Busy households with hard floors and some rugs want the daily sweeping and wiping done while they are out. They need a cordless robot that vacuums and damp-mops in one pass, finds its own way, returns to its dock and passes under beds and sofas standing 100 mm off the floor. It must fetch dirt from along skirting boards, not mark furniture and not fall down stairs. Owners start it by touch, read the time on it, and empty and clean it without tools. The retailer also asks for an ultraviolet lamp facing the floor, which must go dark when the robot is lifted.

The maker produces small plastic household appliances, 60,000 of this one a year. Its tools may have straight side actions but no collapsing cores. Assembly is by hand, without adjusting single machines.

| Need | Target or limit |
|---|---|
| Rigid body | turns on the spot within a 380 mm circle; at most 95 mm high |
| Mass, empty | at most 3 kg |
| Carries | 0.3 kg of water and 0.2 kg of dirt; at least 0.4 litre of room for dirt |
| Speed | 0.3 m/s |
| Suction at the fan, full power | 3,000 Pa |
| Running time, low suction | 100 minutes |
| Door sills | 12 mm |
| Edge cleaning | at least 5 mm beyond the body's side |
| Contact with furniture | felt at 5 N or less, over the front half |
| Existing dock | 24 V; two contacts 72 mm apart, about 50 mm behind the robot's front edge and 7 to 9 mm above the floor; 38 kHz beacon |
| Existing adapter | 24 V, 5.5 × 2.1 mm plug |
| Factory cost | at most 60 US dollars |

## Design

**What has to fit under the sofa**

I start with the turning circle. A square body that turns within 380 mm has sides of 380/√2 = 269 mm. Two wheel modules with a useful roller between them need 297 mm, so the square loses. A disc of 340 mm takes them and can turn away from any corner it enters.

Height decides how the robot finds its way. Fan, bin and tank stack up to 82 mm. A laser turret of some 20 mm would bring that to 102 mm, over the limit, and would weigh on the cost. I use a gyroscope and wheel encoders, with five infrared sensors looking ahead. The price is less exact navigation.

The drive wheels stand on the disc's middle line, with a caster ahead. The roller lies between the wheels, 20 mm ahead of their axles. If the caster rises 3 mm, the roller rises only about 3 × 20/125 = 0.5 mm. Battery and main board go in front, the bin behind the roller, then the fan, with the flat tank under the tail.

That puts the payload aft: 3 N of water at 105 mm and 2 N of dirt at 40 mm make 0.40 N m. I estimate 8 N on the caster when empty, or 1.0 N m at its 125 mm, so about 5 N should remain on it when full. A scale must confirm this.

**Energy and air**

At low suction I reckon on 17 W, with the drives lightly loaded. That isn't sure: at full suction the robot draws 3.5 A, 1.9 A of it for the fan, and the other 1.6 A alone make 24 W. Four cells of 2 Ah hold 29.6 Wh, which last 104 minutes at 17 W but only 74 at 24 W, with nothing left for ageing. So I take four of 3.5 Ah and the same size in series, 14.8 V: 14.8 × 3.5 = 51.8 Wh gives 31 W for 100 minutes, or 25 W at 80% capacity. Three of them would give 23 W even when new. At the charger's 0.5 A the pack takes 7 hours or more to fill.

The blower's impeller is 54 mm across. At 22,500 rpm its tip runs at 64 m/s, and 1.2 × 64² = 4,900 Pa, of which a good radial impeller gives about 0.6. A 40 mm impeller would need 30,000 rpm for the same pressure. I buy the blower complete, with its driver. It is the only brushless motor; brushed ones serve the cost everywhere else.

Air goes from the roller's throat through a rubber flap into the bin, through mesh and HEPA pack, and by a short duct up into the fan. Foam gaskets seal the joints that open for emptying.

**Drive that follows the floor**

Each wheel is 68 mm across. A 4,900 rpm motor drives it through 12:48, 12:48 and 12:42 teeth, 56:1 in all. That gives 87 rpm, or 0.31 m/s. The motor's 3 mN m becomes about 0.13 N m after losses: 3.8 N at each tyre, 7.6 N together, a quarter of the loaded weight of 31 N. At the 0.6 N m peak the last pair of gears takes 0.6/0.0168 = 36 N, about 31 MPa at the roots of the 12-tooth pinion with a form factor of 0.3. Acetal bears that for a short stall.

The gear case is also the suspension arm, so it is glass-filled nylon. It swings 21 degrees and lets the wheel drop 25 mm. Its spring pulls 3 + 0.41 × 20.5 = 11.4 N, and with levers of 40.5 and 69 mm this presses the tyre down with 6.7 N. That is less than the roughly 9 N each wheel carries when empty, so the arm rests on its stop and the roller keeps its height. At full drop the spring alone gives about 3 N.

A side brush needs 16:1, which is two stages of 12:48. I give it the wheel drive's pinion and first gear, so one tool for each serves four places. The main roller has a 4:1 toothed belt, which carries the drive from a motor lying above and ahead of it.

**Getting dirt to a narrow mouth**

The mouth is about 139 mm wide, so two side brushes feed it. Each sweeps a circle of 177 mm and reaches 10 mm beyond the body's side. Their arms are soft and fold along a wall. A screw in each hub would call for a screwdriver at every cleaning, so the arms' rubber snaps over the head of a steel stud in the gear. The head is 4 mm across, the rubber's hole 2.8 mm and its lip 1 mm thick. At about 1 MPa of shear in the rubber, π × 4 × 1 × 1 = 13 N pulls a brush off. That isn't sure: the hub's hole above the lip is 4.4 mm wide, which leaves only 0.2 mm beside the head for rubber dragged up with it, so the lip may jam or tear. The roller's bristles bend 1.2 mm on a hard floor and its rubber blades 0.6 mm. The roller head is fixed; a floating one would follow rugs better but needs a flexible air joint.

**Water without a pump**

A pump would add a motor, a connector and cost. Instead, four felt wicks feed the cloth, and air enters only through a valve that opens at 0.4 kPa. The water stands at most 14 mm above the cloth, 0.14 kPa, so it should stay until a dry cloth draws it. The tank is a moulded tray with a welded lid, because a closed hollow can't be cored.

**Touching furniture and crossing sills**

The bumper covers the front half and moves 4 mm. Only one of its four slots guides it closely, so a blow on one side turns it and trips that side's light gate. Each lever spring pulls about 2.2 N at the trip point. Through levers of 18 and 29 mm that makes 1.4 N a side, 2.7 N for both.

The chassis rim is bevelled and meets the bumper's space 15 mm above the floor; the bumper's skirt ends at 17 mm. Caster skids, roller guard and tank have ramps of their own, since they hang below the 8 mm underside.

Four sensors watch for stairs: two at the nose, one ahead of each tyre. A hanging wheel trips a switch. The lamp's current returns through both of these switches, so lifting the robot until a wheel hangs darkens it without help from the controller.

**Sixty thousand sets of plastic**

At this volume nearly every hard plastic piece is injection moulded, mostly in ABS. Bin and tank are clear, so their contents show. Gears are acetal, except the nylon first gear, so the fast meshes pair unlike plastics. Films, foams, cloths and flat rubbers are die cut. Many hooks are formed where the two mould halves meet on faces leaning 3 degrees, which avoids moving cores; windows and cross holes get straight slides.

Motors, battery, filter pack, bearings, belt, magnets and switches are bought. One 2.2 × 6.5 mm screw serves most screwed joints.

**Putting it together and keeping it clean**

Wheel modules, brush gearboxes, roller head, caster, bin and tank are built aside. Sensors, caster and lamp go into the chassis first, then roller head, fan, gearboxes and wheels, then bumper and main board. The top shell arrives with lid and display fitted and is screwed from below. Leads run from keyed plugs round the board's edge, past the wheel housings to the tail. Each wheel's lead lies in a bow that pays out as the arm drops.

The lid opens 100 degrees and the bin lifts out by its handle. The guard unlatches, the roller tilts out by its idle end, the caster pulls out and the side brushes pull off. The battery sits behind a screwed door.

**Check against the brief**

- Turning circle: met, 343 mm of 380 over the rub strip. Height: met, 82 mm of 95.
- Mass: met, 2.67 kg of 3.
- Load: missed for water. The tank has about 0.3 litre inside, but its filling neck ends 3.5 mm below the roof, so filled flat it traps 3.5 mm × 257 cm² = 0.09 litre of air. It needs a closable vent at the roof; filling must prove it. Dirt room: met, about 0.45 litre ahead of the filter, against 0.4.
- Speed: to be tested. The 0.31 m/s holds up to 7.6 N of drag; if the wet cloth takes more, the wheels need stronger motors.
- Suction: to be tested. The blower's rating of 3,000 Pa leaves nothing to spare, and 0.6 × 4,900 gives 2,940; a shortfall needs a faster one.
- Running time: to be tested. At 80% capacity the battery gives 25 W for 100 minutes, against the 17 W I reckon on. If all but the fan really took 24 W, an aged battery would leave the fan only 1 W, so the draw at low suction must be measured, and cut if it passes 25 W.
- Sills: to be tested. The rim admits 12 mm, but with the belly on a sill the tyres have only their springs' force for grip. The drag of the other 18 N or more must be worked out against it; stiffer springs may be needed.
- Edge cleaning: met, 10 mm against 5.
- Contact: to be tested. The springs need 2.7 N; friction and blows at the flank add to it.
- Dock and adapter: met. The pads are 72 mm apart, 50 mm behind the front edge and 7.6 mm up; the 24 V socket and beacon receivers match.
- Stairs: to be tested at full speed.
- Lamp: missed. It goes dark in a full lift, when either wheel nears its 25 mm drop, but stays lit in a lower one, as it does with the nose alone raised by less than about 50 mm. Its light harms eyes and skin, so switches in its supply must open as soon as either wheel or a sprung caster starts to drop, yet sills mustn't stop the drive. The caster's spring and travel and the places of the switches have still to be worked out, and lifts from every side must be tried.
- Cleaning without tools: met for bin, filter, roller, caster and tank; to be tested for the side brushes. The 13 N that frees a brush is an estimate; if the lip jams or tears, the hub's hole must be wider and the lip thinner. A test on rug fringes must show that they don't pull it off.
- Marks on furniture: rub strip and painted bumper are to be tried on pale lacquer; whichever marks needs another rubber or paint.
- Touch and time: met, by five touch keys and a four-figure clock.
- Way and dock: not shown; the controller's program isn't in the model and needs trials in furnished rooms.
- Assembly: nothing has slots or shims to set; tolerance sums for belt and light gates must confirm it.
- Cost: not costed. Gyroscope, brushed motors, shared gears and pumpless tank serve it. Parts and labour must be priced against 60 dollars.

A third miss waits for the buyer: the cloth touches the floor whenever the tank is on, so the tank comes off for carpets, and one pass can't do both hard floors and rugs. Does the buyer accept a separate run for rugs? If not, the cloth must lift itself, which needs a drive.

The model that follows has no new lamp switches, sprung caster or tank vent yet; release waits for all three, for the buyer's answer and for the tests and sums left open above.

design.py (build123d, millimetres) builds the pieces and their assembly, and ends with product, the parts list, where each made piece names the folder of its shop programs. Its other words: bodies: what moves as one, the first standing still; joins: how the copies of a body hold; joints: a tree, each at 0 in the pose drawn; stops: copies that meet at the end of a range; couples: gears, screws, belts and cables; followers: pushed along until they touch; rolls: how it runs on the floor; springs: their two ends; cables: drawn only; order: each copy with the way it comes from, and how far; show: about six seconds of the product at work; along: threaded on before the wire is fixed; bends: pressed aside as the other moves; carries: the load of its use; yearly: how many are made in a year; spec: the ratings, loads, sizes and flows of such a product; drives: what moves each axis; tools: tool points with their payload. Part 1 of 5:

FILE: design.py
"""Round robot vacuum cleaner and mop. It drives toward -x; its left side is -y."""

import functools
import math
from itertools import zip_longest

from build123d import *


YEARLY = 60000
WALL, DRAFT, TALL_DRAFT = 2, 1, 0.6
COVE, ROOT = 1, 0.5  # inside radii between walls, and at the roots of ribs and bosses
SHUT_DRAFT = 3  # of edges along which a mould's halves shut on each other
GATE_FLAT = 0.5  # depth of a flat or notch that takes a gate's vestige
SIDES = (-1, 1)  # left, right

# Skin
RADIUS, HEIGHT, DOME = 170, 82, 3500
STEP = 2  # the band stands this far above the side crescents
SKIN_WALL, SHOULDER, SKIRT_Z = 2.5, 14, 24
SHELL_R, SHELL_FRONT_R, SHELL_X, SHELL_LIP_Z = 168.5, 155, 22.5, 68
BAND, BAND_EDGE = 92, 1.5  # half width, edge radius
PANEL_R, LID_R = 150, 145
SEAM_X, SEAM_R, SEAM_CORNER, SEAM_GAP = -75.7, 57, 8, 0.8
FINGER_X, FINGER_HALF, FINGER_EDGE = 157.5, 19.5, 1.5
SKIN_EDGE = 0.8  # radius of the edges either side of the bumper's gap
PATCH_ANGLE, PATCH_HALF, PATCH_TOP, PATCH_CORNER = 56.3, 30, 52, 5
SOUND_AT, SOUND_Z, SOUND_PITCH, SOUND_D = -12, 37, 4.3, 2.2
DECK_Z, DECK_HALF = 72, 88.5  # sunk deck under panel and lid
VENT_Y, VENT_Z, VENT_PITCH, VENTS = 46, 51, 6, 7  # exhaust slots in the tail
SHELL_SCREWS = [(x, s * y) for x, y in ((-73, 98), (62, 118), (112, 76)) for s in SIDES]
SHELL_BOSS_Z = 60
PANEL_SCREWS = [(x, s * y) for x, y in ((-118, 68), (-81, 64.4), (-81, 85.6)) for s in SIDES]
LID_MAGNETS, MAGNET_SINK = [(122, s * 50) for s in SIDES], 0.7  # the pairs hold the lid with about 6 N
HINGE_X, HINGE_Y, HINGE_Z, HINGE_W, HINGE_PIN_L = -90, 75, 75, 14, 24
NECK_R, NECK_T, HINGE_FOOT, HINGE_TONGUE, HINGE_PAD_Z, LID_OPEN = 16, 4.5, 34, 31, 77.4, 100

# Display
DISPLAY_X, RING_R, LENS_R, CLOCK_R = -90, 51, 48, 30.3
KEY_R, KEY_D, KEY_ANGLES = 40, 12, (146, 180, 214, -18, 18)
DIGITS, DIGIT_W, DIGIT_H, STROKE = (-15.4, -6.2, 6.2, 15.4), 6, 11.6, 1.1
LENS_Z, MASK_Z, GUIDE_Z, DISPLAY_BOARD_Z = -1.65, -2.85, -4.05, -9.7  # undersides, below the ring's top
DISPLAY_BOARD_R, DISPLAY_BOARD_T, DISPLAY_SCREW_R, DISPLAY_SCREW_ANGLES = 45, 1.2, 39, (60, 110, 270)
DISPLAY_SOCKET, ELECTRODE_D = (31, 0), 6
REFLECTOR, CELL, DIFFUSER_T = (15.6, 40.8), (4.2, 1.5), 0.25

# Bumper
BUMPER_TOP, BUMPER_LIP_R, BUMPER_END, TRAVEL = 80.7, 159.3, 15, 4
WINDOW_END, WINDOW_Z, WINDOW_CORNER = -17, (33.7, 59.7), 7
STRIP_Z, STRIP_T = (26, 33), 1.3
RETAINER_R, RETAINER_Z, RETAINER_TAPER = 168.8, 17, (50, 4)  # its lower edge rises toward the ends
POST_R, POST_D, POST_ANGLES = 164.1, 4.4, (12, 38, 64, 92)  # screw posts, angles from dead ahead
TONGUE_Z, FRONT_GUIDE_X, SIDE_GUIDE_Y = SKIRT_Z - WALL, -147, 155
YAW, SWAY = 0.73, 2.3  # the turn at a blow on one side, and the ends' room to swing across
LEVER_AT, LEVER_Z, LEVER_T, LEVER_TAIL, LEVER_HOOK, LEVER_EYE = (-123, 72), 38, 3, (1.8, -27), (4, -18), 1.6
LEVER_ANCHOR_X, FLAG, FLAG_TRIP = -93.3, (5, 1.6), 1.8  # a flag cuts its beam at half the bumper's travel

# Chassis
BELLY, FLOOR, SEAT, PARTING = 10, 12, 14.6, 19
COVER_Z, COVER_SCREWS = BELLY - WALL, [(x, s * y) for x, y in ((-104, 53), (-60, 68), (8, 96), (28, 25)) for s in SIDES]
REAR_RIB_Z, REAR_RIB_ANGLE, SPRUE_AT = 38, 43, (20, -11)
FRONT_R, REAR_R, BELLY_R, FRONT_TOP, FRONT_WALL = 161.5, 167.5, 155, 67.5, 2.5
BELLY_SLOPE = (22, 17)  # run and rise of the bevel round the underside
REAR_FLOOR = PARTING + WALL
REAR_SEAT = REAR_FLOOR + SEAT - FLOOR
WELL_X, WELL_HALF, WELL_TOP = (3.8, 90), 85.2, DECK_Z - WALL - 0.4
BATTERY_X, BATTERY_Y, BATTERY = -87, -6, (37, 70, 37)
BAY_ROOF, BAY_HALF, BATTERY_PLUG, DOOR_SCREW_Y = 50, 42, (-95, 35.7), 49
LAMP_X, LAMP_Z, LAMP_D, LAMP_L, LAMP_ROOF, LAMP_SCREW_Y, INVERTER = -56.5, 16.5, 5, 56, 23, 43, (12, 30, 7)
PAD_AT, PAD, PAD_T, PAD_LEG, PAD_BEND, PAD_FACE = (-121, 36), (20, 15), 0.4, (6, 9), 0.5, 17
BOARD_X, BOARD_HALF, BOARD_Z, BOARD_T = (-141, -66), 60, 56, 1.6
BOARD_SCREWS = [(x, s * y) for x, y in ((-134, 25), (-71, 50)) for s in SIDES]
EYE_ANGLES, EYE_R, EYE_Z = (-50, -25, 0, 25, 50), 161, 47  # obstacle sensors
CLIFF_ANGLE, CLIFF_R, WHEEL_CLIFF_AT = 23, 147.6, (-86, 112.4)  # drop sensors at the nose and ahead of each tyre
HOOD, SENSOR_T, SENSOR_EYE, SENSOR_SOCKET = (22, 10, 7), 1, 6.2, (6.8, -5)
BEACON_Z, BEACON_DEPTH, BEACON_SLIT = 40, 10, (5, 9.7)  # receivers for the dock's beacon, under the middle obstacle sensor

# Fastenings: thread-forming screws of 2.2 and 2.9
SMALL_PILOT, SMALL_HOLE, SMALL_BOSS, SMALL_HEAD = 1.75, 2.5, 4.8, 5.2
LARGE_PILOT, LARGE_HOLE, LARGE_BOSS, LARGE_HEAD = 2.3, 3.3, 6.2, 7.2
SPIGOT_D, PIN_D, SHAFT_FLAT = 6, 2, 0.5
GRIP, PIN_GRIP = 0.04, 0.02  # interference in plastics, and of a thin pin; each such part is also knurled or shut in

# Drive wheels, in the arm's own frame: x aft, y up and z outward from the gear case's inner face
WHEEL_R, WHEEL_W, RIM_R, TREADS = 34, 15, 29.5, 24
CASE_Y, CASE_DEPTH, CASE_WALL = 126.5, 15, 1.8
PIVOT, PIVOT_D, BARREL, DROP = (-69, -11), 4, 19.2, 21
PIVOT_BORE = 3.97  # a 5/32 in drill
FINE, COARSE = 0.5, 0.8  # modules
SHIFT, ADDENDUM, BACKLASH = 0.3, 0.9, 0.12  # in modules, for each gear
PINION_TEETH, IDLER_TEETH, WHEEL_TEETH = 12, 48, 42
WHEEL_MOTOR_AT, SECOND_GEAR_ANGLE = (-48, 9), 175
WHEEL_MOTOR_D, WHEEL_MOTOR_L, ENCODER_L, WHEEL_MOTOR_HOLES, MOTOR_BOSS_D = 24.4, 31, 5.5, 8.5, 6.4
MOTOR_SHAFT_D, PINION_Z, PINION_W, FIRST_W, SECOND_W, WHEEL_GEAR_W = 2, 2.1, 4.2, (3, 4.1), (3.2, 5.5), 4.8
GEAR_PIN_Z, FIRST_Z, SECOND_Z, WHEEL_GEAR_Z = 0.2, 2.5, 6, 9.9
AXLE_D, AXLE_KEY, HUB_Z = 8, 5.6, -16.5
AXLE_PLAY = 0.14  # of the moulded axle in its sintered bush
CASE_SCREWS = [(-27, 19.4), (-22, -19), (21.4, -6)]
ARM_HOOK, ARM_STOP, ARM_PAD = (-71.3, 29.5), (24, 18.4), 21.8
HOUSING_X, HOUSING_Y, HOUSING_ROOF, MOTOR_WAY = (-79, 39.5), (104.5, 148.5), 58, (-62.2, -25)
HOUSING_SCREWS, HOUSING_PEGS, PEG_D = [(-74, 135.3), (-18, 101.4), (28, 101.4), (28, 151.6)], [(-8, 101.4), (19, 151.6)], 2.5
SPRING_Y, SPRING_ANCHOR_X, SPRING_POST, NIB = 133, 13.2, (3.5, 2.6), 1.3
DROP_SWITCH_AT, DROP_SWITCH_HOLES, DROP_SWITCH_T = (-47.75, 123), 3.25, 5.8

# Caster
CASTER_X, CASTER_TRAIL, CASTER_R, CASTER_W = -130, 5, 9, 13
FORK_R, FORK_FOOT, FORK_TOP, CASTER_ROOF, STEM_D, STEM_Z = 16.8, 11, 23, 29, 4, (20.6, 37.3)
STEM_HEAD, STEM_KNURL = (5.6, 1.4), (21.2, 26.6)
SKID = [(-14, FORK_FOOT), (-13.9, 8.5), (-2.5, 3.4), (9, 3.4), (14, FORK_FOOT)]  # it lifts the roller onto a sill
BUSH, BUSH_FLANGE, SOCKET_TOP = (9, 7.4), 1.5, 44.5

# Side brushes
BRUSH_AT, BRUSH_HEADING = (-104.5, 92), 42
TUFT_TIP, TUFT_ANGLE, TUFT_L, TUFT_W = (-75, 41), 185, 31.5, 14.5  # the bristles sweep to 10 beyond the bumper's side
BRUSH_Z, BRUSH_ARM_TOP, BRUSH_KEY_Z, BRUSH_HUB_R, BRUSH_RING_R, BRUSH_KEY, BRUSH_JOURNAL = 4.4, 6.6, (8, 12), 4.7, 7.4, 5, 7.2
BRUSH_PIN_Z, BRUSH_GEAR_Z, BRUSH_GEAR_W, BRUSH_PINION_Z, BRUSH_COVER_Z, BRUSH_CASE_R = 15, 16.8, 3.5, 20.4, 26.1, 15
BRUSH_EARS = [(12.5, -17.2), (12.5, 17.2), (48.8, 0)]
BRUSH_STUD_L, BRUSH_STUD_HEAD, BRUSH_STUD_Z, BRUSH_LIP_D = 8, (4, 1.1), 5.55, 2.8  # the brush's rubber lip snaps over the stud's head
BRUSH_MOTOR_D, BRUSH_MOTOR_L, BRUSH_MOTOR_HOLES = 32, 19.5, 8.5

# Roller
ROLLER_X, ROLLER_Z, CORE_R, CORE_Y = -20, 20, 9, (-68.5, 68.2)
TUFT_BITE, BLADE_BITE, ROLLER_TURN = 1.2, 0.6, 27  # how far a hard floor bends bristles and blades; the angle at which the roller stands
CHAMBER_R, CHAMBER_HALF = 21.6, 71
INLET_HALF, INLET_Z = 33, (34, 51)
TUFTS, TUFT_PITCH, TUFT_TWIST, TUFT_D, TUFT_DEPTH, RIDGE_R, RIDGE_W = 18, 6.8, 12, 2.5, 4.5, 12, 5.8
BELT_PITCH, BELT_TEETH, BELT_W, PULLEY_TEETH, BELT_ANGLE = 2, 67, 6, (40, 10), 140
BELT_CASE_Y, BELT_CASE_DEPTH, BELT_Z = 73.2, 12.6, 8.1
BELT_COVER_SCREWS, BELT_CASE_SCREWS = [(-41.4, 35.4), (-21.6, -4), (4, 19.6)], [(0, 27.2), (-27.6, 0.6)]
ROLLER_MOTOR_D, ROLLER_MOTOR_L, ROLLER_MOTOR_HOLES, ROLLER_SHAFT_D = 27.7, 37.8, 8, 2.3
ROLLER_SCREWS = [(x, s * 58) for x in (-46.6, 6.8) for s in SIDES]
GUARD_X, GUARD_Y, GUARD_Z, GUARD_HOOK_Y, GUARD_LEDGES = (-48, 9), (-72.6, 78), 4, 35, (20.6, 16.6)
GUARD_RAMP, MOUTH_X, SCRAPER_X, SCRAPER_HALF, SCRAPER_TOP = (11, 5.2), (-36, -1.4), 0.35, 62, 7.9  # the ramp's run and rise
ROLLER_TILT = 8.5  # with the guard off, the roller tilts out by its idle end

# Bin and air path
BIN_X, BIN_HALF, BIN_TOP, BIN_WALL = (5, 88.6), 83.6, 72.5, 2.2
CATCH_Y, CATCH_W, CATCH_L, CATCH_T, CATCH_TAIL = (48, 44), 10, 12, 1.5, (8, 3)  # pairs are for the front and the back
FINGER_WAY = (7, 18)  # depth and width of the recess behind each front catch
OUTLET_HALF, OUTLET_Z = 30, (27.4, 38)
FILTER_X, FILTER_HALF, FILTER_T, FILTER_GAP = 67.5, 54, 11.5, 2.1
HANDLE_X, HANDLE_HALF, HANDLE_Z, HANDLE_T = 40, 76, 76.4, 4
FAN_X, FAN_R, FAN_Z, FAN_H, FAN_INLET_D = 127.5, 33, 42, 18, 30
FAN_EARS, FAN_EAR_Z, FAN_SCREW_Z = [(-14.5, 39.5), (14.5, -39.5)], 50, 53.8
SPOUT_X, SPOUT_Y = (133, 153), 40
DUCT_SCREWS = [(104, -33.2), (104, 33.2), (152, 0)]

# Water tank
TANK_X, TANK_R, TANK_Z, TANK_WALL = 50, 168.5, (2.4, 18.8), 2
TANK_BEVEL, TANK_RAMP = (9, 4), (11, 7)  # run and rise, round the rim and along the front
LATCH_ANGLE, LATCH_HALF, LATCH_Z = 65.3, 13, (9, 18.4)
TANK_MAGNET, TANK_PEG, FILL_AT, FILL_D = (156, -12), (62, 0), (110, -70), 14
WICKS, WICK_D, VALVE_D = [(82, y) for y in (-90, -30, 30, 90)], 5, 4
TAPE, TAPES = (12, 135, 0.4), [(68, -68), (68, 68), (136, 0)]  # two strips hold the cloth's whole leading edge, one its tail
MOP_T = 3  # the tank's sole squeezes the pile by a fifth


# Outlines and features
ADD, CUT, KEEP = Mode.ADD, Mode.SUBTRACT, Mode.INTERSECT
OVER = Rot(180, 0, 0)


def lean(height, angle=TALL_DRAFT):
    return height * math.tan(math.radians(angle))


def radial(r, angle, centre=(0, 0)):
    return centre[0] + r * math.cos(math.radians(angle)), centre[1] + r * math.sin(math.radians(angle))


def turned_by(point, angle, centre=(0, 0)):
    return radial(math.hypot(*point), angle + math.degrees(math.atan2(point[1], point[0])), centre)


def bearing_to(a, b):
    return math.degrees(math.atan2(b[1] - a[1], b[0] - a[0]))


def both(x, y):
    return [(x, s * y) for s in SIDES]


def poly(*points, r=0):
    face = Face(Wire.make_polygon([(*p, 0) for p in points]))
    return face.fillet_2d(r, face.vertices()) if r else face


def oblong(x0, x1, y0, y1, r=0):
    return poly((x0, y0), (x1, y0), (x1, y1), (x0, y1), r=r)


def pad(w, h, at=(0, 0), r=0):
    return oblong(at[0] - w / 2, at[0] + w / 2, at[1] - h / 2, at[1] + h / 2, r)


def discs(d, *points):
    return [Pos(*p) * Face(Wire.make_circle(d / 2)) for p in points or [(0, 0)]]


def disc(r, at=(0, 0)):
    return discs(2 * r, at)[0]


def flatted(d):
    """The section of a motor's shaft, with its flat toward +x."""
    return disc(d / 2) & oblong(-d, d / 2 - SHAFT_FLAT, -d, d)


def hull(*circles):
    """The outline stretched round circles (x, y, r), given anticlockwise."""
    pairs = list(zip(circles, circles[1:] + circles[:1]))
    ways = [bearing_to(a, b) - math.degrees(math.acos((a[2] - b[2]) / math.dist(a[:2], b[:2]))) for a, b in pairs]
    edges = []
    for k, (a, b) in enumerate(pairs):
        sweep = (ways[k] - ways[k - 1]) % 360
        edges.append(Edge.make_three_point_arc(*(radial(a[2], ways[k - 1] + f * sweep, a) for f in (0, 0.5, 1))))
        edges.append(Edge.make_line(radial(a[2], ways[k], a), radial(b[2], ways[k], b)))
    return Face(Wire(edges))


def faces_of(outline):
    return [f for o in (outline if isinstance(outline, list) else [outline]) for f in o.faces()]


def merged(*outlines):
    first, *rest = [f if f.normal_at().Z > 0 else -f for f in faces_of(list(outlines))]
    return (first + rest).faces()[0]


def rounded(outline, r, *near):
    """The outline with the corners nearest to these points rounded."""
    face = outline.faces()[0]
    return face.fillet_2d(r, [face.vertices().sort_by_distance((*p, 0))[0] for p in near])


def prism(outline, z0, z1, draft=DRAFT):
    """Solids from z0 to z1 that narrow toward z1; with a negative draft they widen."""
    solids = [Solid.extrude(Pos(0, 0, z0) * f, (0, 0, z1 - z0)) for f in faces_of(outline)]
    neutral = Plane((0, 0, z0), z_dir=(0, 0, z1 - z0))
    return [s.draft([f for f in s.faces() if abs(f.normal_at().Z) < 0.5], neutral, draft) if draft else s for s in solids]


def extruded(outline, z0, z1, draft=DRAFT):
    return prism(outline, z0, z1, draft)[0]


def rise(outline, z0, z1, draft=DRAFT, mode=ADD):
    """Extrudes the outline in the part that is being built."""
    add(prism(outline, z0, z1, draft), mode=mode)


def sink(outline, z0, z1, draft=DRAFT):
    """A pocket with its mouth at z0."""
    rise(outline, z0, z1, draft, CUT)


def pierce(outline, z0, z1):
    rise(outline, z0, z1, 0, CUT)


def corners_of(part, way, among=None):
    sides = {}
    for face in part.faces():
        for edge in (e for e in face.edges() if among is None or e in among):
            sides.setdefault(edge, []).append((face.normal_at(edge @ 0.5), edge % 0.5))
    return [edge for edge, ((normal, heading), *others) in sides.items() if others and way * normal.cross(others[0][0]).dot(heading) > 0.15]


def inside_corners(part):
    """The sharp edges at which two faces form a hollow."""
    return corners_of(part, -1)


def outside_corners(part, but):
    """The sharp edges that stand out, but for those at this height."""
    return [edge for edge in corners_of(part, 1) if not at_height(edge, but)]


def round_roots(builder, r, where=lambda edge: True):
    """Rounds the inside corners that the last feature has made."""
    fillet([edge for edge in corners_of(builder.part, -1, set(builder.edges(Select.LAST))) if where(edge)], r)


def at_height(edge, *heights):
    return any(all(abs((edge @ t).Z - z) < 0.01 for t in (0, 0.5, 1)) for z in heights)


def cups(outline, mouth, floor, r, draft=DRAFT):
    """Solids that narrow from their mouth to a floor with rounded edges."""
    return [s.fillet(r, [e for e in s.edges() if at_height(e, floor)]) for s in prism(outline, mouth, floor, draft)]


def hollow(outline, floor, mouth, r, draft=TALL_DRAFT):
    """The room of a pocket that has this outline at its floor, whose edges are rounded."""
    room = extruded(outline, floor, mouth, -draft)
    return room.fillet(r, [e for e in room.edges() if at_height(e, floor)])


def along_y(outline, y0, y1, draft=0):
    """Solids along y from an outline in x and z."""
    return [Plane.XZ.location * s for s in prism(outline, -y0, -y1, draft)]


def along_x(outline, x0, x1, draft=0):
    """Solids along x from an outline in y and z."""
    return [Plane.YZ.location * s for s in prism(outline, x0, x1, draft)]


def spun(outline):
    """The solid that an outline in r and z sweeps about z."""
    return Solid.revolve(Plane.XZ.location * outline, 360, Axis.Z)


def dome_z(r, top=HEIGHT):
    return HEIGHT - DOME + math.sqrt((DOME - HEIGHT + top) ** 2 - r * r)


@functools.cache
def skin(top, radius, shoulder, foot=SKIRT_Z):
    """The body's solid form: a shallow dome, a round shoulder and a drafted wall with this radius at the skirt."""
    at = lambda z: radius - lean(z - SKIRT_Z)
    edge = at(dome_z(radius, top))
    corner = (edge, dome_z(edge, top))
    dome = Edge.make_three_point_arc(corner, (edge / 2, dome_z(edge / 2, top)), (0, top))
    sides = Wire.make_polygon([(0, top), (0, foot), (at(foot), foot), corner], close=False)
    return spun(rounded(Face(Wire([dome, *sides.edges()])), shoulder, corner))


def ball(inset=0):
    """The sphere that the band's top belongs to."""
    return Pos(0, 0, HEIGHT - DOME) * Rot(0, 90, 0) * Solid.make_sphere(DOME - inset)


def shell_skin(inset=0, foot=SKIRT_Z):
    return skin(HEIGHT - STEP - inset, SHELL_R - inset, SHOULDER - inset, foot)


def band_skin(inset=0, foot=SKIRT_Z):
    return skin(HEIGHT - inset, RADIUS - inset, SHOULDER + RADIUS - SHELL_R - inset, foot)


def bumper_skin(inset=0, foot=SKIRT_Z):
    return skin(BUMPER_TOP - inset, RADIUS - inset, SHOULDER - inset, foot)


def pilots(points, z0, z1, d=SMALL_PILOT):
    """Tapered holes for thread-forming screws, with their mouths at z0."""
    sink(discs(d, *points), z0, z1, TALL_DRAFT)


def dimples(points, belly=BELLY):
    """Seats that sink the heads of small screws into the underside."""
    seat = belly + SEAT - BELLY
    rise(discs(SMALL_HEAD + 3.4, *points), belly + 1, seat)
    sink(discs(SMALL_HEAD, *points), belly, seat - WALL)
    pierce(discs(SMALL_HOLE, *points), belly, seat)


def bosses(points, z0, z1, depth, d=SMALL_BOSS, pilot=SMALL_PILOT):
    """Screw bosses that grow from z0 and end at z1."""
    rise(discs(d, *points), z1, z0, -TALL_DRAFT)
    pilots(points, z1, z1 + math.copysign(depth, z0 - z1), pilot)


def posts(points, belly, top, d, draft=TALL_DRAFT):
    """Round posts on a floor, with this diameter at the top and a rounded root."""
    floor = belly + WALL
    foot = d / 2 + lean(top - floor, draft)
    post = spun(rounded(poly((0, floor - 1), (foot + 1, floor - 1), (foot + 1, floor), (foot, floor), (d / 2, top), (0, top)), ROOT, (foot, floor)))
    add([Pos(*p) * post for p in points])


def towers(points, belly, top, d=LARGE_BOSS, pilot=LARGE_PILOT):
    """Tall screw bosses, cored from below."""
    posts(points, belly, top, d, DRAFT)
    rise(discs(pilot + 0.8, *points), top - 10, belly, -TALL_DRAFT, CUT)
    pilots(points, top, top - 10, pilot)


def gear_outline(module, teeth, shift):
    """Involute teeth of 20 degrees, one of them on +x."""
    pitch, angle = module * teeth / 2, math.radians(20)
    base, root, tip = pitch * math.cos(angle), pitch + module * (shift - 1.25), pitch + module * (shift + ADDENDUM)
    involute = lambda a: math.tan(a) - a
    thick = module * (math.pi / 2 + 2 * shift * math.tan(angle) - BACKLASH)
    half = lambda r: math.degrees(thick / (2 * pitch) + involute(angle) - involute(math.acos(min(base / r, 1))))
    start = base if base > root + 0.2 * module else root
    edges = []
    for k in range(teeth):
        flank = lambda r, side, k=k: radial(r, 360 * k / teeth + side * half(r))
        for side in SIDES:
            edges.append(Edge.make_three_point_arc(flank(start, side), flank((start + tip) / 2, side), flank(tip, side)))
            edges += [Edge.make_line(flank(root, side), flank(start, side))] if start > root else []
        edges += [Edge.make_line(flank(tip, -1), flank(tip, 1)), Edge.make_line(flank(root, 1), flank(root, -1, k + 1))]
    return Face(Wire(edges))


def meshing(driver, turn, teeth, driven, driven_teeth):
    """The angle at which a driven gear takes the teeth of its driver."""
    line = bearing_to(driver, driven)
    return line + 180 - (180 - teeth * (line - turn)) / driven_teeth


# Top shell, lid and display
def shell_plan(inset=0):
    plan = merged(disc(SHELL_FRONT_R - inset), oblong(SHELL_X + inset, 200, -200, 200))
    return rounded(plan, 8 + inset, *both(SHELL_X, SHELL_FRONT_R))


def finger_plan(grow=0):
    return oblong(LID_R - 20, FINGER_X + grow, -FINGER_HALF - grow, FINGER_HALF + grow, 7 + grow)


def deck_plan(grow=0):
    return disc(LID_R + 0.6 + grow) & pad(400, 2 * (DECK_HALF + grow))


def patch_outline(grow=0, foot=SKIRT_Z):
    """A side patch, seen from outside."""
    top, half = PATCH_TOP + grow, PATCH_HALF + grow
    corners = [(s * (half - lean(top - foot, DRAFT)), top) for s in (1, -1)]
    return rounded(poly((-half, foot), (half, foot), *corners), PATCH_CORNER + grow, *corners)


def vent_slots():
    """Exhaust slots, drawn out aft."""
    return along_x([pad(3, 16, (VENT_Y + k * VENT_PITCH, VENT_Z), 1) for k in range(VENTS)], 135, 175, -TALL_DRAFT)


def cut_rim(part, uncut):
    """The edges that cuts have made in the skin."""
    skin_of, old = uncut.shell(), Compound(uncut.edges())
    return [e for e in part.edges() if (e @ 0.5).Z > SKIRT_Z + 1 and skin_of.distance_to(e @ 0.5) < 0.01 < old.distance_to(e @ 0.5)]


@functools.cache
def shell_form():
    """The top shell before it is hollowed."""
    with BuildPart() as tail:
        add(band_skin())
        rise(oblong(100, 200, -BAND, BAND), HEIGHT + 1, SKIRT_Z - 1, -TALL_DRAFT, KEEP)
        fillet([e for e in tail.edges() if min(abs((e @ t).Y) for t in (0, 0.5, 1)) > BAND - 1 and e.center().X > 101 and e.center().Z > SKIRT_Z + 1], BAND_EDGE)
        uncut = tail.part
        rise(finger_plan(), DECK_Z, HEIGHT + 1, -DRAFT, CUT)
        fillet(cut_rim(tail, uncut), FINGER_EDGE)
        rise(disc(LID_R + 0.6), DECK_Z, HEIGHT + 1, -DRAFT, CUT)
    with BuildPart() as form:
        add(shell_skin())
        pierce(finger_plan(1), DECK_Z - 1, HEIGHT)
        add(tail.part)
    return form.part


def shell_front():
    """The room of the bumper, below the shell's front lip."""
    return extruded(oblong(-200, SHELL_X + lean(SHELL_LIP_Z - SKIRT_Z + 1), -200, 200), SKIRT_Z - 1, SHELL_LIP_Z, TALL_DRAFT)


def make_top_shell():
    with BuildPart() as crown:  # the room behind the front lip
        add(shell_skin(SKIN_WALL, SKIRT_Z - 1))
        rise(pad(420, 420) - shell_plan(WALL - lean(SHELL_LIP_Z - SKIRT_Z + 2, DRAFT)), SKIRT_Z - 2, HEIGHT, -DRAFT, CUT)
        fillet(outside_corners(crown.part, SKIRT_Z - 1), COVE)
    with BuildPart() as room:
        add(band_skin(SKIN_WALL + 0.5, SKIRT_Z - 1))
        rise(oblong(100, 200, 2.5 - BAND, BAND - 2.5) - disc(LID_R), SKIRT_Z - 1, HEIGHT, TALL_DRAFT, KEEP)
        add([crown.part, shell_skin(SKIN_WALL, SKIRT_Z - 1) & extruded(pad(420, 420), 0, SHELL_LIP_Z, 0)])
        rise(merged(deck_plan(WALL), finger_plan(WALL)), DECK_Z - WALL, HEIGHT, -DRAFT, CUT)
        fillet([e for e in outside_corners(room.part, SKIRT_Z - 1) if e.length > BAND / 2 and (e @ 0.5).Z > DECK_Z], COVE)  # round the deck's walls
    with BuildPart() as shell:
        add(shell_form())
        add(shell_front(), mode=CUT)
        rise(pad(420, 420) - shell_plan(), SHELL_LIP_Z, HEIGHT, -DRAFT, CUT)
        fillet(cut_rim(shell, shell_form()), SKIN_EDGE)
        add(hollow(disc(LID_R + 0.6), DECK_Z, HEIGHT + 1, ROOT, DRAFT) & hollow(pad(400, 2 * DECK_HALF), DECK_Z, HEIGHT + 1, ROOT, DRAFT), mode=CUT)
        add(room.part, mode=CUT)
        for x, y in SHELL_SCREWS:
            under = DECK_Z - WALL if abs(y) < DECK_HALF else dome_z(math.hypot(x, y), HEIGHT - STEP - SKIN_WALL)
            bosses([(x, y)], under + 0.6, SHELL_BOSS_Z, under - SHELL_BOSS_Z, LARGE_BOSS, LARGE_PILOT)
        rise([pad(5.6, 6.6, (HINGE_X, s * HINGE_Y + t * (HINGE_W / 2 + 3.7))) for s in SIDES for t in SIDES], DECK_Z, HINGE_Z + 1)  # hinge saddles, whose blind ends keep the pins in
        groove = rounded(oblong(HINGE_X - 1.1, HINGE_X + 1.1, HINGE_Z - 1.05, HINGE_Z + 2), 1.05, (HINGE_X - 2, 0), (HINGE_X + 2, 0))
        add([g for s in SIDES for g in along_y(groove, s * HINGE_Y - HINGE_PIN_L / 2 - 0.4, s * HINGE_Y + HINGE_PIN_L / 2 + 0.4)], mode=CUT)
        rise(discs(9.4, *LID_MAGNETS), DECK_Z - 1, DECK_Z - MAGNET_SINK - 4.5)
        pierce(discs(6.1, *LID_MAGNETS), DECK_Z, DECK_Z - MAGNET_SINK - 3)
        necks = [oblong(HINGE_X - 5, HINGE_X + NECK_R + NECK_T + 1, s * HINGE_Y - HINGE_W / 2 - 0.3, s * HINGE_Y + HINGE_W / 2 + 0.3) for s in SIDES]
        bin_way = oblong(WELL_X[0] - 2, WELL_X[1] + 2, -WELL_HALF - 0.6, WELL_HALF + 0.6, 4)
        pierce([bin_way, disc(DISPLAY_BOARD_R + 2, (DISPLAY_X, 0)), *necks, *discs(SMALL_HOLE, *PANEL_SCREWS)], DECK_Z - WALL, DECK_Z)
        add([Rot(0, 0, s * PATCH_ANGLE) * along_x(patch_outline(0.15, SKIRT_Z - 1), 158, 175)[0] for s in SIDES], mode=CUT)
        add(vent_slots(), mode=CUT)
    return shell.part


def seam_side(grow):
    """All that lies ahead of the seam between front panel and lid."""
    ahead = merged(oblong(-200, SEAM_X + grow, -100, 100), disc(SEAM_R + grow, (DISPLAY_X, 0)))
    return rounded(ahead, SEAM_CORNER - grow, *both(SEAM_X, SEAM_R))


def band_plate(plan):
    """A part of the band that lies on the shell, with its outer edge rounded."""
    with BuildPart() as plate:
        rise(plan, DECK_Z, HEIGHT + 1, 0)
        add(ball(), mode=KEEP)
        fillet([e for e in plate.faces().filter_by(GeomType.SPHERE)[0].edges() if abs(e.center().Y) > BAND - 9 or e.center().X < 10 - PANEL_R], BAND_EDGE)
        add(ball(STEP - 0.1), mode=CUT)
    return plate.part


def make_front_panel():
    plan = rounded(disc(PANEL_R) & oblong(-200, 0, -BAND, BAND), 6, *both(-120, BAND))
    with BuildPart() as panel:
        add(band_plate(plan))
        rise(seam_side(-SEAM_GAP / 2), DECK_Z, HEIGHT + 1, 0, KEEP)
        pierce(disc(RING_R + 0.25, (DISPLAY_X, 0)), DECK_Z, HEIGHT + 1)
        for x, y in PANEL_SCREWS:
            under = dome_z(math.hypot(x, y)) - STEP
            bosses([(x, y)], under + 0.6, DECK_Z, under - DECK_Z)
        keepers = [pad(8, 1.4, (HINGE_X, s * HINGE_Y + t * (HINGE_W / 2 + 1.9))) for s in SIDES for t in SIDES]
        rise(keepers, HINGE_Z + 1.1, dome_z(math.hypot(HINGE_X, HINGE_Y)) - 1, -DRAFT)  # they hold the hinge pins down
    return panel.part


def make_lid():
    with BuildPart() as ribs:
        rise([oblong(x0, x1, y - 0.55, y + 0.55) for x0, x1, ys in ((-26, -2, (-60, -20, 20, 60)), (96, 136, (-25, 25))) for y in ys], DECK_Z + 3, HEIGHT, -DRAFT)
        rise([pad(1.1, 2 * half, (x, 0)) for x, half in ((-14, HINGE_Y + HINGE_W / 2 + 1), (106, 80))], DECK_Z + 3, HEIGHT, -DRAFT)
        beside = [s * HINGE_Y + t * (HINGE_W / 2 + 0.9) for s in SIDES for t in SIDES]
        rise([oblong(HINGE_X + NECK_R + 1, -4, y - 0.55, y + 0.55) for y in beside], DECK_Z + 0.6, HEIGHT, -TALL_DRAFT)  # they carry the open lid's leverage into the hinges
        rise(discs(8.8, *LID_MAGNETS), DECK_Z, HEIGHT, -DRAFT)
        rise([oblong(HINGE_X + NECK_R - 0.5, HINGE_X + HINGE_FOOT + 1, s * HINGE_Y - HINGE_W / 2 - 0.9, s * HINGE_Y + HINGE_W / 2 + 0.9) for s in SIDES], HINGE_PAD_Z, HEIGHT, -DRAFT)
        rise([pad(1.2, HINGE_W, p) for p in both(HINGE_X + HINGE_TONGUE, HINGE_Y)], HINGE_PAD_Z, HINGE_PAD_Z - 0.7)  # tongues locate the hinges for welding
        add(ball(1), mode=KEEP)
    with BuildPart() as lid:
        add(band_plate(disc(LID_R) & oblong(SEAM_X - 5, 200, -BAND, BAND)))
        pierce(seam_side(SEAM_GAP / 2), DECK_Z, HEIGHT + 1)
        add(ribs.part)
        pierce(discs(6.1, *LID_MAGNETS), DECK_Z, DECK_Z + 3.1)
        pierce(discs(4.4, *LID_MAGNETS), DECK_Z, DECK_Z + 5.2)
    return lid.part


def make_lid_hinge():
    """A swan neck about its pin."""
    reach = SEAM_X - SEAM_GAP / 2 - HINGE_X
    under = dome_z(math.hypot(SEAM_X, HINGE_Y + HINGE_W / 2)) - STEP + 0.1 - HINGE_Z
    spoke = math.degrees(math.atan2(under, reach) - math.asin(NECK_T / 2 / math.hypot(reach, under))) - LID_OPEN
    foot, outer = HINGE_PAD_Z - HINGE_Z, NECK_R + NECK_T
    turn = Rot(0, 0, spoke)
    neck = (disc(outer) - disc(NECK_R)) & poly((0, foot), radial(30, spoke), (30, -30), (30, foot))
    outline = merged(disc(2.7), turn * oblong(0, outer - 0.2, -NECK_T / 2, NECK_T / 2), neck, oblong(NECK_R + 1, HINGE_FOOT, foot - 3, foot))
    with BuildPart() as hinge:
        for s in SIDES:
            rise(outline, 0, s * HINGE_W / 2, TALL_DRAFT)
            rise([disc(PIN_D / 2 + 0.06), pad(1.4, 1.6, (HINGE_TONGUE, foot))], 0, s * HINGE_W, -TALL_DRAFT, CUT)
    return hinge.part


def make_trim_ring():
    under = -0.4 - STEP + 0.05
    with BuildPart() as ring:
        with BuildSketch(Plane.XZ):
            Polygon((LENS_R, MASK_Z), (LENS_R + 0.05, -0.3), (LENS_R + 0.4, 0), (RING_R - 0.5, 0), (RING_R - 0.05, -0.4), (RING_R, under), (RING_R + 3, under),
                    (RING_R + 3.05, MASK_Z - 1.2), (LENS_R - 1.7, MASK_Z - 1.2), (LENS_R - 1.65, MASK_Z), align=None)
        revolve(axis=Axis.Z)
    return ring.part


def make_display_lens():
    with BuildPart() as lens:
        rise(disc(LENS_R - 0.15), LENS_Z, -0.15)
        rise(oblong(-RING_R, LENS_R - 0.15 - GATE_FLAT, -RING_R, RING_R), LENS_Z, 0, DRAFT, KEEP)
    return lens.part


KEYS = [radial(KEY_R, a) for a in KEY_ANGLES]
DISPLAY_SCREWS = [radial(DISPLAY_SCREW_R, a) for a in DISPLAY_SCREW_ANGLES]
SEGMENTS = [(x * DIGIT_H / 2, y + t * DIGIT_W / 2, t == 0) for y in DIGITS for x, t in ((-1, 0), (0, 0), (1, 0), (-0.5, -1), (-0.5, 1), (0.5, -1), (0.5, 1))]
COLON = [(s * 2.6, 0) for s in SIDES]


def figures():
    """The mask's openings for the 28 segments and the colon."""
    wide = STROKE + 0.2
    bars = [pad(wide, DIGIT_W - 1.7, (x, y), 0.4) if flat else pad(DIGIT_H / 2 - 1.1, wide, (x, y), 0.4) for x, y, flat in SEGMENTS]
    return [*bars, *discs(wide + 0.3, *COLON)]


def light_rings(grow):
    """The ring round the clock and the rings of the five touch keys."""
    wide = STROKE + 2 * grow
    ring = lambda r, w, at: (disc(r + w / 2, at) - disc(r - w / 2, at) - pad(2 * r + 4, 0.8 - 2 * grow, at)).faces()
    return [*ring(CLOCK_R, wide + 0.5 + 2 * grow, (0, 0)), *(f for key in KEYS for f in ring((KEY_D - STROKE) / 2, wide - 0.1 + 2 * grow, key))]


def make_light_mask():
    with BuildPart() as mask:
        rise(disc(LENS_R - 0.15), MASK_Z, LENS_Z)
        rise(oblong(GATE_FLAT + 0.15 - LENS_R, RING_R, -RING_R, RING_R), MASK_Z, 0, DRAFT, KEEP)
        pierce(figures() + light_rings(0.1), MASK_Z, LENS_Z)
        bosses(DISPLAY_SCREWS, MASK_Z, DISPLAY_BOARD_Z + DISPLAY_BOARD_T, 6)
    return mask.part


def make_light_guide():
    with BuildPart() as guide:
        rise(disc(KEY_R + KEY_D / 2 + 0.1), GUIDE_Z, MASK_Z)
        rise(oblong(-RING_R, RING_R, -RING_R, KEY_R + KEY_D / 2 + 0.1 - GATE_FLAT), GUIDE_Z, MASK_Z, DRAFT, KEEP)
        rise(light_rings(0), MASK_Z, LENS_Z - 0.05, 0)
        pierce(merged(pad(REFLECTOR[0] + 0.2, REFLECTOR[1] + 0.2, r=1), pad(6, 2 * GATE_FLAT + 0.2, (0, REFLECTOR[1] / 2))), GUIDE_Z, MASK_Z)  # notched for the reflector's gate
        rise(discs(SMALL_BOSS + 3.2, *DISPLAY_SCREWS), GUIDE_Z, DISPLAY_BOARD_Z + DISPLAY_BOARD_T)
        sink(discs(SMALL_BOSS + 0.7, *DISPLAY_SCREWS), MASK_Z, DISPLAY_BOARD_Z, TALL_DRAFT)
    return guide.part


def make_digit_reflector():
    """It stands on the display board and gives each lamp of the clock a cell of its own.."""
    low, top, (long, wide) = DISPLAY_BOARD_Z + DISPLAY_BOARD_T, MASK_Z - DIFFUSER_T, (v / 2 for v in CELL)
    cell = poly((-long, 0), (wide - long, -wide), (long - wide, -wide), (long, 0), (long - wide, wide), (wide - long, wide))
    cells = [Pos(x, y) * Rot(0, 0, 90 * flat) * cell for x, y, flat in SEGMENTS] + [Pos(*p) * cell for p in COLON]
    with BuildPart() as reflector:
        rise(pad(*REFLECTOR, r=1), top, low, TALL_DRAFT)
        sink(cells + [pad(2, 2.2, (s * DIGIT_H / 4, y), 0.5) for y in DIGITS for s in SIDES], top, low, TALL_DRAFT)
    return reflector.part


def make_diffuser():
    """A frosted film between reflector and mask."""
    with BuildPart() as film:
        rise(pad(*REFLECTOR, r=1), 0, DIFFUSER_T, 0)
    return film.part


def make_display_board():
    with BuildPart() as board:
        rise(disc(DISPLAY_BOARD_R), 0, DISPLAY_BOARD_T, 0)
        pierce(discs(SMALL_HOLE, *DISPLAY_SCREWS), 0, DISPLAY_BOARD_T)
    return board.part


def patch_plate():
    """A side patch about +x, with a flange that lies behind the shell."""
    with BuildPart() as flange:
        add(along_x(patch_outline(2.5), 150, 175, TALL_DRAFT))
        add(shell_skin(SKIN_WALL + 0.05, SKIRT_Z - 1), mode=KEEP)
    with BuildPart() as plate:
        add(along_x(patch_outline(), 163, 175, TALL_DRAFT))
        add(shell_skin(0, SKIRT_Z - 1), mode=KEEP)
        add(flange.part)
        add(shell_skin(SKIN_WALL + 1.1, SKIRT_Z - 1), mode=CUT)
    return plate.part


SPEAKER_D, SPEAKER_SEAT, SWITCH_SEAT, SWITCH_AT, JACK_AT = 20, 162.5, 163, -9, 12
SWITCH_CUTOUT, SWITCH_DEPTH, SWITCH_LUGS = (19, 13), 18, (0, 7)  # a KCD1 rocker


def make_speaker_grille():
    holes = [(SOUND_AT + SOUND_PITCH * (i + j / 2), SOUND_Z + SOUND_PITCH * j * math.sqrt(3) / 2) for i in range(-2, 3) for j in range(-2, 3) if abs(i + j) < 3]
    centre = (SOUND_AT, SOUND_Z)
    with BuildPart() as seat:
        add(along_x(disc(SPEAKER_D / 2 + 1.7, centre), SPEAKER_SEAT - 2, SHELL_R, -DRAFT))
        add(along_x(disc(SPEAKER_D / 2 + 0.15, centre), SPEAKER_SEAT - 2, SPEAKER_SEAT), mode=CUT)
        add(along_x(disc(SPEAKER_D / 2 - 0.25, centre), SPEAKER_SEAT - 2, SHELL_R, 2), mode=CUT)
        add(shell_skin(SKIN_WALL), mode=KEEP)
    with BuildPart() as grille:
        add(patch_plate())
        add(seat.part)
        add(along_x(discs(SOUND_D, *holes), SHELL_R, SPEAKER_SEAT + 0.3, DRAFT), mode=CUT)
    return grille.part


def make_switch_panel():
    """The right-hand patch, with a sunk face for the main switch and the charging socket."""
    with BuildPart() as panel:
        add(patch_plate())
        add(along_x(pad(45, 20, (0, SOUND_Z), 3.5), SWITCH_SEAT - 1.6, SHELL_R - 2.2, -DRAFT))
        add(along_x(pad(42, 17, (0, SOUND_Z), 2), SWITCH_SEAT, RADIUS, -DRAFT), mode=CUT)
        add(along_x([pad(SWITCH_CUTOUT[0] + 0.2, SWITCH_CUTOUT[1], (SWITCH_AT, SOUND_Z)), disc(4.1, (JACK_AT, SOUND_Z))], SWITCH_SEAT - 2, SWITCH_SEAT), mode=CUT)
    return panel.part


# Bumper
POSTS = [radial(POST_R, 180 + s * a) for a in POST_ANGLES for s in SIDES]
GUIDES = [*both(FRONT_GUIDE_X, POSTS[0][1]), *both(0, SIDE_GUIDE_Y)]
WINDOW_FOOT = WINDOW_Z[0] - lean(RADIUS + WINDOW_END)  # its lower edge at the nose


def window_opening(grow=0):
    """The window, seen from the side; it widens a little toward the front."""
    low, high, end, spread = WINDOW_Z[0] - grow, WINDOW_Z[1] + grow, WINDOW_END + grow, lean(180)
    outline = poly((end, low), (end, high), (end - 180, high + spread), (end - 180, low - spread))
    return along_y(rounded(outline, WINDOW_CORNER + grow, (end, high)), -180, 180)[0]


def bumper_plan():
    plan = oblong(-200, BUMPER_END, -200, 200) - disc(BUMPER_LIP_R)
    return rounded(plan, 6, *both(BUMPER_END, BUMPER_LIP_R))


def end_reliefs():
    """A rebate inside each of the bumper's ends, whose edge leans for the mould's shut-off"""
    top = dome_z(RADIUS - SHOULDER, BUMPER_TOP) - SHOULDER + 4
    return extruded(disc(RADIUS - 0.6), SKIRT_Z, top, SHUT_DRAFT + 0.1) & extruded(oblong(BUMPER_END - 1.5, 200, -200, 200), SKIRT_Z, top, TALL_DRAFT)


def gate_notch():
    """Room for the vestige of the window's gate, behind the rub strip."""
    return along_x(oblong(-6, 6, WINDOW_FOOT - 0.7, WINDOW_FOOT + 1), SKIN_WALL + 1 - RADIUS, -200, -DRAFT)[0]


def make_bumper():
    with BuildPart() as pillars:
        rise(discs(POST_D, *POSTS), SKIRT_Z, HEIGHT, -TALL_DRAFT)
        rise([Rot(0, 0, bearing_to((0, 0), p)) * oblong(POST_R, RADIUS, -0.45, 0.45) for p in POSTS], SKIRT_Z, HEIGHT, -TALL_DRAFT)
        add(bumper_skin(1), mode=KEEP)
        add(window_opening(0.1).cut(bumper_skin(SKIN_WALL)), mode=CUT)
    with BuildPart() as bumper:
        add(bumper_skin())
        rise(bumper_plan(), SKIRT_Z - 1, HEIGHT, TALL_DRAFT, KEEP)
        fillet(cut_rim(bumper, bumper_skin()), SKIN_EDGE)
        add(bumper_skin(SKIN_WALL, SKIRT_Z - 1), mode=CUT)
        add([window_opening(0.1), gate_notch(), end_reliefs()], mode=CUT)
        add(pillars.part)
        pilots(POSTS, SKIRT_Z, SKIRT_Z + 9)
    return bumper.part


def make_bumper_window():
    with BuildPart() as window:
        add(bumper_skin())
        add(bumper_skin(SKIN_WALL - 0.05, SKIRT_Z - 1), mode=CUT)
        add(window_opening(), mode=KEEP)
    return window.part


def make_rub_strip():
    low, high = STRIP_Z
    on = lambda z: RADIUS - lean(z - SKIRT_Z) + 0.03
    with BuildPart() as strip:
        with BuildSketch(Plane.XZ):
            Polygon((on(low), low), (on(low) + STRIP_T, low), (on(high) + STRIP_T, high - 0.6), (on(high) + STRIP_T - 0.6, high), (on(high), high), align=None)
        revolve(axis=Axis.Z)
        rise(oblong(-200, WINDOW_END, -200, 200), 0, HEIGHT, 0, KEEP)
    return strip.part


def make_bumper_retainer():
    """The bumper floats on it: only the left front slot guides, so a blow on one side turns it about the other end's stop."""
    inner, r = RETAINER_R - SKIN_WALL, SPIGOT_D / 2
    with BuildPart() as retainer:
        rise((disc(RETAINER_R) - disc(inner)) & oblong(-200, BUMPER_END, -200, 200), SKIRT_Z, RETAINER_Z)
        run, up = RETAINER_TAPER
        add(along_y(poly((BUMPER_END - 2 * run, RETAINER_Z - up), (BUMPER_END + run, RETAINER_Z - up), (BUMPER_END + run, RETAINER_Z + 2 * up)), -200, 200), mode=CUT)
        lugs = [Rot(0, 0, bearing_to((0, 0), p)) * rounded(oblong(POST_R - 2.8, inner + 1, -3, 3), 2.5, (0, -3), (0, 3)) for p in POSTS]
        front = [rounded(oblong(-200, x + 5.8, y - 5.6, y + 5.6), 4, (0, y - 9), (0, y + 9)) & disc(inner + 1) for x, y in GUIDES[:2]]
        side = [oblong(-TRAVEL - r - 6.5, r + 6.5, *sorted((y - s * 4, s * 175)), 2) & disc(inner + 1) for s, (x, y) in zip(SIDES, GUIDES[2:])]
        rise(lugs + front + side, SKIRT_Z, TONGUE_Z, 0)  # screw lugs and guide tongues
        slots = [hull((x + play - TRAVEL, y, r + play), (x + 0.5 - play, y, r + play)) for (x, y), play in zip(GUIDES, (0.15, 0.5))]
        forks = [oblong(-TRAVEL - r, r, *sorted((y - s * 10, y + s * (r + SWAY))), 2) for s, (x, y) in zip(SIDES, GUIDES[2:])]  # their prongs end the travel
        pierce(slots + forks + discs(SMALL_HOLE, *POSTS), TONGUE_Z, SKIRT_Z)
    return retainer.part


def bumper_lever(side):
    """About its pivot: a paddle on the bumper's second post, and a tail with the spring's eye and the flag for the light gate.."""
    post = radial(POST_R, 180 - POST_ANGLES[1])
    x, y = post[0] + POST_D / 2 + lean(LEVER_Z + LEVER_T - SKIRT_Z) + 2.02 - LEVER_AT[0], post[1] - LEVER_AT[1]
    at = lambda p: (p[0], side * p[1])
    bar = lambda a, ra, b, rb: hull((*at(a), ra), (*at(b), rb))
    outline = merged(disc(5.4), bar((0, 0), 3.6, (x + 0.3, y - 6), 1.6), bar((x, y - 8), 2, (x, y + 1.2), 2), bar((0, 0), 3, LEVER_TAIL, 2.8), bar((1, LEVER_HOOK[1]), 2.2, LEVER_HOOK, 2.2))
    with BuildPart() as lever:
        rise(outline, 0, LEVER_T, 0)
        rise(pad(*FLAG, at(LEVER_TAIL)), LEVER_T, BOARD_Z - 4.5 - LEVER_Z, TALL_DRAFT)
        pierce([disc(SPIGOT_D / 2 + 0.12), disc(LEVER_EYE / 2, at(LEVER_HOOK))], 0, LEVER_T)
    return lever.part


def make_left_bumper_lever():
    return bumper_lever(-1)


def make_right_bumper_lever():
    return bumper_lever(1)


# Drive wheels, whose right-hand pieces mirror the left
FINE_DISTANCE = FINE * (PINION_TEETH + IDLER_TEETH) / 2

SECOND_AT = radial(COARSE * (PINION_TEETH + WHEEL_TEETH) / 2, SECOND_GEAR_ANGLE)
FIRST_AT = radial(FINE_DISTANCE, bearing_to(SECOND_AT, WHEEL_MOTOR_AT) + math.degrees(math.acos(math.dist(SECOND_AT, WHEEL_MOTOR_AT) / 2 / FINE_DISTANCE)), SECOND_AT)
WHEEL_MOTOR_TURN = bearing_to(WHEEL_MOTOR_AT, FIRST_AT) + 90
WHEEL_MOTOR_SCREWS = [radial(s * WHEEL_MOTOR_HOLES, WHEEL_MOTOR_TURN, WHEEL_MOTOR_AT) for s in SIDES]
CASE_R, PIVOT_X, PIVOT_Z = 20.6, PIVOT[0], WHEEL_R + PIVOT[1]
HOOK_Z, ANCHOR_Z = SPRING_Y - CASE_Y + 1, WHEEL_R + ARM_HOOK[1] + 1  # undersides of the nibs that keep the spring's hooks on their posts


def case_outline(inset=0):
    return hull((0, 0, CASE_R - inset), (*WHEEL_MOTOR_AT, 14 - inset), (*FIRST_AT, 15.2 - inset))


def dropped(point):
    """Where a point of the arm lies, in x and z, when the wheel hangs."""
    return turned_by((point[0] - PIVOT[0], point[1] - PIVOT[1]), -DROP, (PIVOT_X, PIVOT_Z))


def nib(post, way):
    """The overhang of a spring's post, ahead of it (way -1) or aft of it (1)."""
    return pad(NIB, SPRING_POST[1], (post[0] + way * (SPRING_POST[0] + NIB) / 2, post[1]))


def under_nib(post, way, nib_z, foot):
    """The tapered steel that forms a nib's underside."""
    return extruded(nib(post, way), nib_z, foot, -SHUT_DRAFT)


def moulded_gear_case():
    """The gear case is the suspension arm: it has the pivot barrel, the spring's hook and a stop finger."""
    web, finger = merged(hull((*PIVOT, 4.3), (-50, -6, 4), (-54, 6, 4)), hull((*PIVOT, 4.2), (ARM_HOOK[0] + 0.5, ARM_HOOK[1], 2.2))), hull((8, 13, 4), (*ARM_STOP, 2.5))
    with BuildPart() as case:
        rise(case_outline(), 0, CASE_DEPTH, TALL_DRAFT)
        rise([web, finger], 0, 3, TALL_DRAFT)
        rise(oblong(-4, 4, CASE_R - 1, ARM_PAD), 0, CASE_DEPTH, TALL_DRAFT)  # the robot's weight rests here
        add(hollow(case_outline(CASE_WALL), WALL, CASE_DEPTH, 0.8), mode=CUT)
        rise(discs(SMALL_BOSS + 0.4, *CASE_SCREWS), 0, CASE_DEPTH, TALL_DRAFT)
        rise(pad(*SPRING_POST, ARM_HOOK), 0, HOOK_Z + NIB, 0)
        rise(nib(ARM_HOOK, -1), HOOK_Z, HOOK_Z + NIB, 0)
        add(under_nib(ARM_HOOK, -1, HOOK_Z, 0), mode=CUT)
        rise(disc(4.1, PIVOT), 0, 0.7 - BARREL, TALL_DRAFT)
        rise(disc(8), 0, -7.3)  # bush housing, which reaches into the wheel
        round_roots(case, COVE)
        rise([disc(2.15, FIRST_AT)], WALL, FIRST_Z - 0.15)
        rise([disc(2.15, SECOND_AT)], WALL, SECOND_Z - 0.15)
        pierce(disc(6 - GRIP / 2), WALL, -6)
        pierce(disc(AXLE_D / 2 + 0.4), -BARREL, HOOK_Z)
        sink(disc(PIVOT_BORE / 2 - 0.1, PIVOT), 0.7 - BARREL, 3, TALL_DRAFT)
        pierce([disc(MOTOR_BOSS_D / 2 + 0.05, WHEEL_MOTOR_AT), *discs(3.3, *WHEEL_MOTOR_SCREWS)], 0, WALL)
        rise(discs(4.6, FIRST_AT, SECOND_AT), 0, -1)
        pierce(discs(PIN_D - PIN_GRIP, FIRST_AT, SECOND_AT), GEAR_PIN_Z, SECOND_Z)
        pilots(CASE_SCREWS, CASE_DEPTH, CASE_DEPTH - 6)
        sink(discs(SMALL_HOLE, *CASE_SCREWS), 0, CASE_DEPTH - 7.5)
    return case.part


def make_left_gear_case():
    with BuildPart() as case:
        add(moulded_gear_case())
        pierce(disc(PIVOT_BORE / 2, PIVOT), -BARREL, HOOK_Z)
    return case.part


def make_left_gear_cover():
    top = CASE_DEPTH + WALL
    with BuildPart() as cover:
        rise(merged(case_outline(0.15), *discs(SMALL_BOSS + 0.6, *CASE_SCREWS)), CASE_DEPTH, top)
        rise(case_outline(CASE_WALL - 0.05) & oblong(-80, -31, -30, 30) - case_outline(CASE_WALL + 1.1), CASE_DEPTH, CASE_DEPTH - 1.5, 0)  # locating lip
        rise(disc(2.3, FIRST_AT), CASE_DEPTH, FIRST_Z + sum(FIRST_W) + 0.2)
        rise(disc(1.6, WHEEL_MOTOR_AT), CASE_DEPTH, PINION_Z + PINION_W + 0.6)  # keeps the pinion on its shaft
        pierce([disc(AXLE_D / 2 + 0.1), *discs(SMALL_HOLE, *CASE_SCREWS)], CASE_DEPTH, top)
        rise(discs(4.6, FIRST_AT, SECOND_AT), top, top + 0.8)
        pierce(discs(PIN_D + 0.03, FIRST_AT, SECOND_AT), 0, top - 0.5)  # blind, so the pins stay in
    return cover.part


def make_right_gear_case():
    return mirror(make_left_gear_case(), Plane.XY)


def make_right_gear_cover():
    return mirror(make_left_gear_cover(), Plane.XY)


def make_motor_pinion():
    with BuildPart() as pinion:
        rise(gear_outline(FINE, PINION_TEETH, SHIFT), 0, PINION_W, 0)
        pierce(flatted(MOTOR_SHAFT_D - GRIP), 0, PINION_W)
    return pinion.part


def idler(widths, module):
    with BuildPart() as gear:
        rise(gear_outline(FINE, IDLER_TEETH, -SHIFT), 0, widths[0], 0)
        sink(disc(9.6) - disc(6.2), widths[0], widths[0] - 1.2, 5)
        rise(gear_outline(module, PINION_TEETH, SHIFT), widths[0], sum(widths), 0)
        pierce(disc(PIN_D / 2 + 0.08), 0, sum(widths))
    return gear.part


def make_first_gear():
    return idler(FIRST_W, FINE)


def make_second_gear():
    return idler(SECOND_W, COARSE)


def make_wheel_gear():
    """The last gear, with the wheel's axle and its square key."""
    top, key = WHEEL_GEAR_Z + WHEEL_GEAR_W, -7
    with BuildPart() as gear:
        rise(gear_outline(COARSE, WHEEL_TEETH, -SHIFT), WHEEL_GEAR_Z, top, 0)
        sink(disc(13.2) - disc(5.2), top, top - 2.4, 3)
        rise(disc(AXLE_D / 2), top, CASE_DEPTH + WALL, 0)
        rise(disc(5.1), WHEEL_GEAR_Z, WALL + 0.25)
        rise(disc((AXLE_D - AXLE_PLAY) / 2), WALL + 0.25, key, TALL_DRAFT)
        rise(pad(AXLE_KEY, AXLE_KEY, r=0.6), key, HUB_Z + 1.8, TALL_DRAFT)
        sink(disc(2.5), CASE_DEPTH + WALL, -5)
        pilots([(0, 0)], HUB_Z + 1.8, -5, LARGE_PILOT)
    return gear.part


def make_wheel_hub():
    """From its inner face; the tyre is moulded over its rim and ribs."""
    with BuildPart() as hub:
        rise(disc(RIM_R), 0, WHEEL_W, TALL_DRAFT)
        rise([Rot(0, 0, 30 * k) * oblong(RIM_R - 1, RIM_R + 1.2, -0.8, 0.8) for k in range(12)], 0, WHEEL_W, TALL_DRAFT)
        rise(disc(RIM_R - 1.8), 1.8, WHEEL_W, -TALL_DRAFT, CUT)
        rise(disc(5.6), 1.8, 8.8)
        fillet([e for e in inside_corners(hub.part) if at_height(e, 1.8)], COVE)
        rise([Rot(0, 0, 60 * k) * oblong(4.5, RIM_R - 1, -0.6, 0.6) for k in range(6)], 1.8, 8.5, TALL_DRAFT)
        fillet([e for e in inside_corners(hub.part) if math.hypot((e @ 0.5).X, (e @ 0.5).Y) < RIM_R - 1 and not at_height(e, 8.5)], ROOT)
        rise(pad(AXLE_KEY + 0.02, AXLE_KEY + 0.02, r=0.4), 1.8, 8.8, -TALL_DRAFT, CUT)
        pierce(disc(LARGE_HOLE / 2), 0, 1.8)
    return hub.part


def make_tyre():
    middle = WHEEL_W / 2
    with BuildPart() as tyre:
        rise(disc(WHEEL_R), 0, WHEEL_W, 0)
        chamfer(tyre.edges().filter_by(GeomType.CIRCLE), 0.8)
        for half, end in enumerate((0, WHEEL_W)):
            grooves = [Rot(0, 0, 360 * (k + half / 2 + 0.25) / TREADS) * oblong(WHEEL_R - 1.6, WHEEL_R + 1, -1.6, 1.6) for k in range(TREADS)]
            rise(grooves, middle, end, -DRAFT, CUT)
        pierce(disc(RIM_R - 1), 0, WHEEL_W)
        add(make_wheel_hub(), mode=CUT)
    return tyre.part


@functools.cache
def housing_form(inset=0):
    """The right wheel housing as a solid; with an inset, the room in it."""
    (x0, x1), (y0, y1) = HOUSING_X, HOUSING_Y
    foot = SEAT - bool(inset)
    arch = disc(WHEEL_R + 4 - inset, (0, WHEEL_R)) & oblong(-50, 50, HOUSING_ROOF - 2, 90)
    vault = extruded(oblong(-40, 40, 90, CASE_Y + 2.6 - inset), HOUSING_ROOF - 2, HEIGHT) & along_y(arch, 90, 130)[0]
    with BuildPart() as form:
        rise(oblong(x0 + inset, x1 - inset, y0 + inset, y1 - inset, 4 - inset), foot, HEIGHT, TALL_DRAFT)
        add(extruded(pad(400, 400), HOUSING_ROOF + WALL - inset, HEIGHT + 1, 0).cut(vault), mode=CUT)
    return form.part
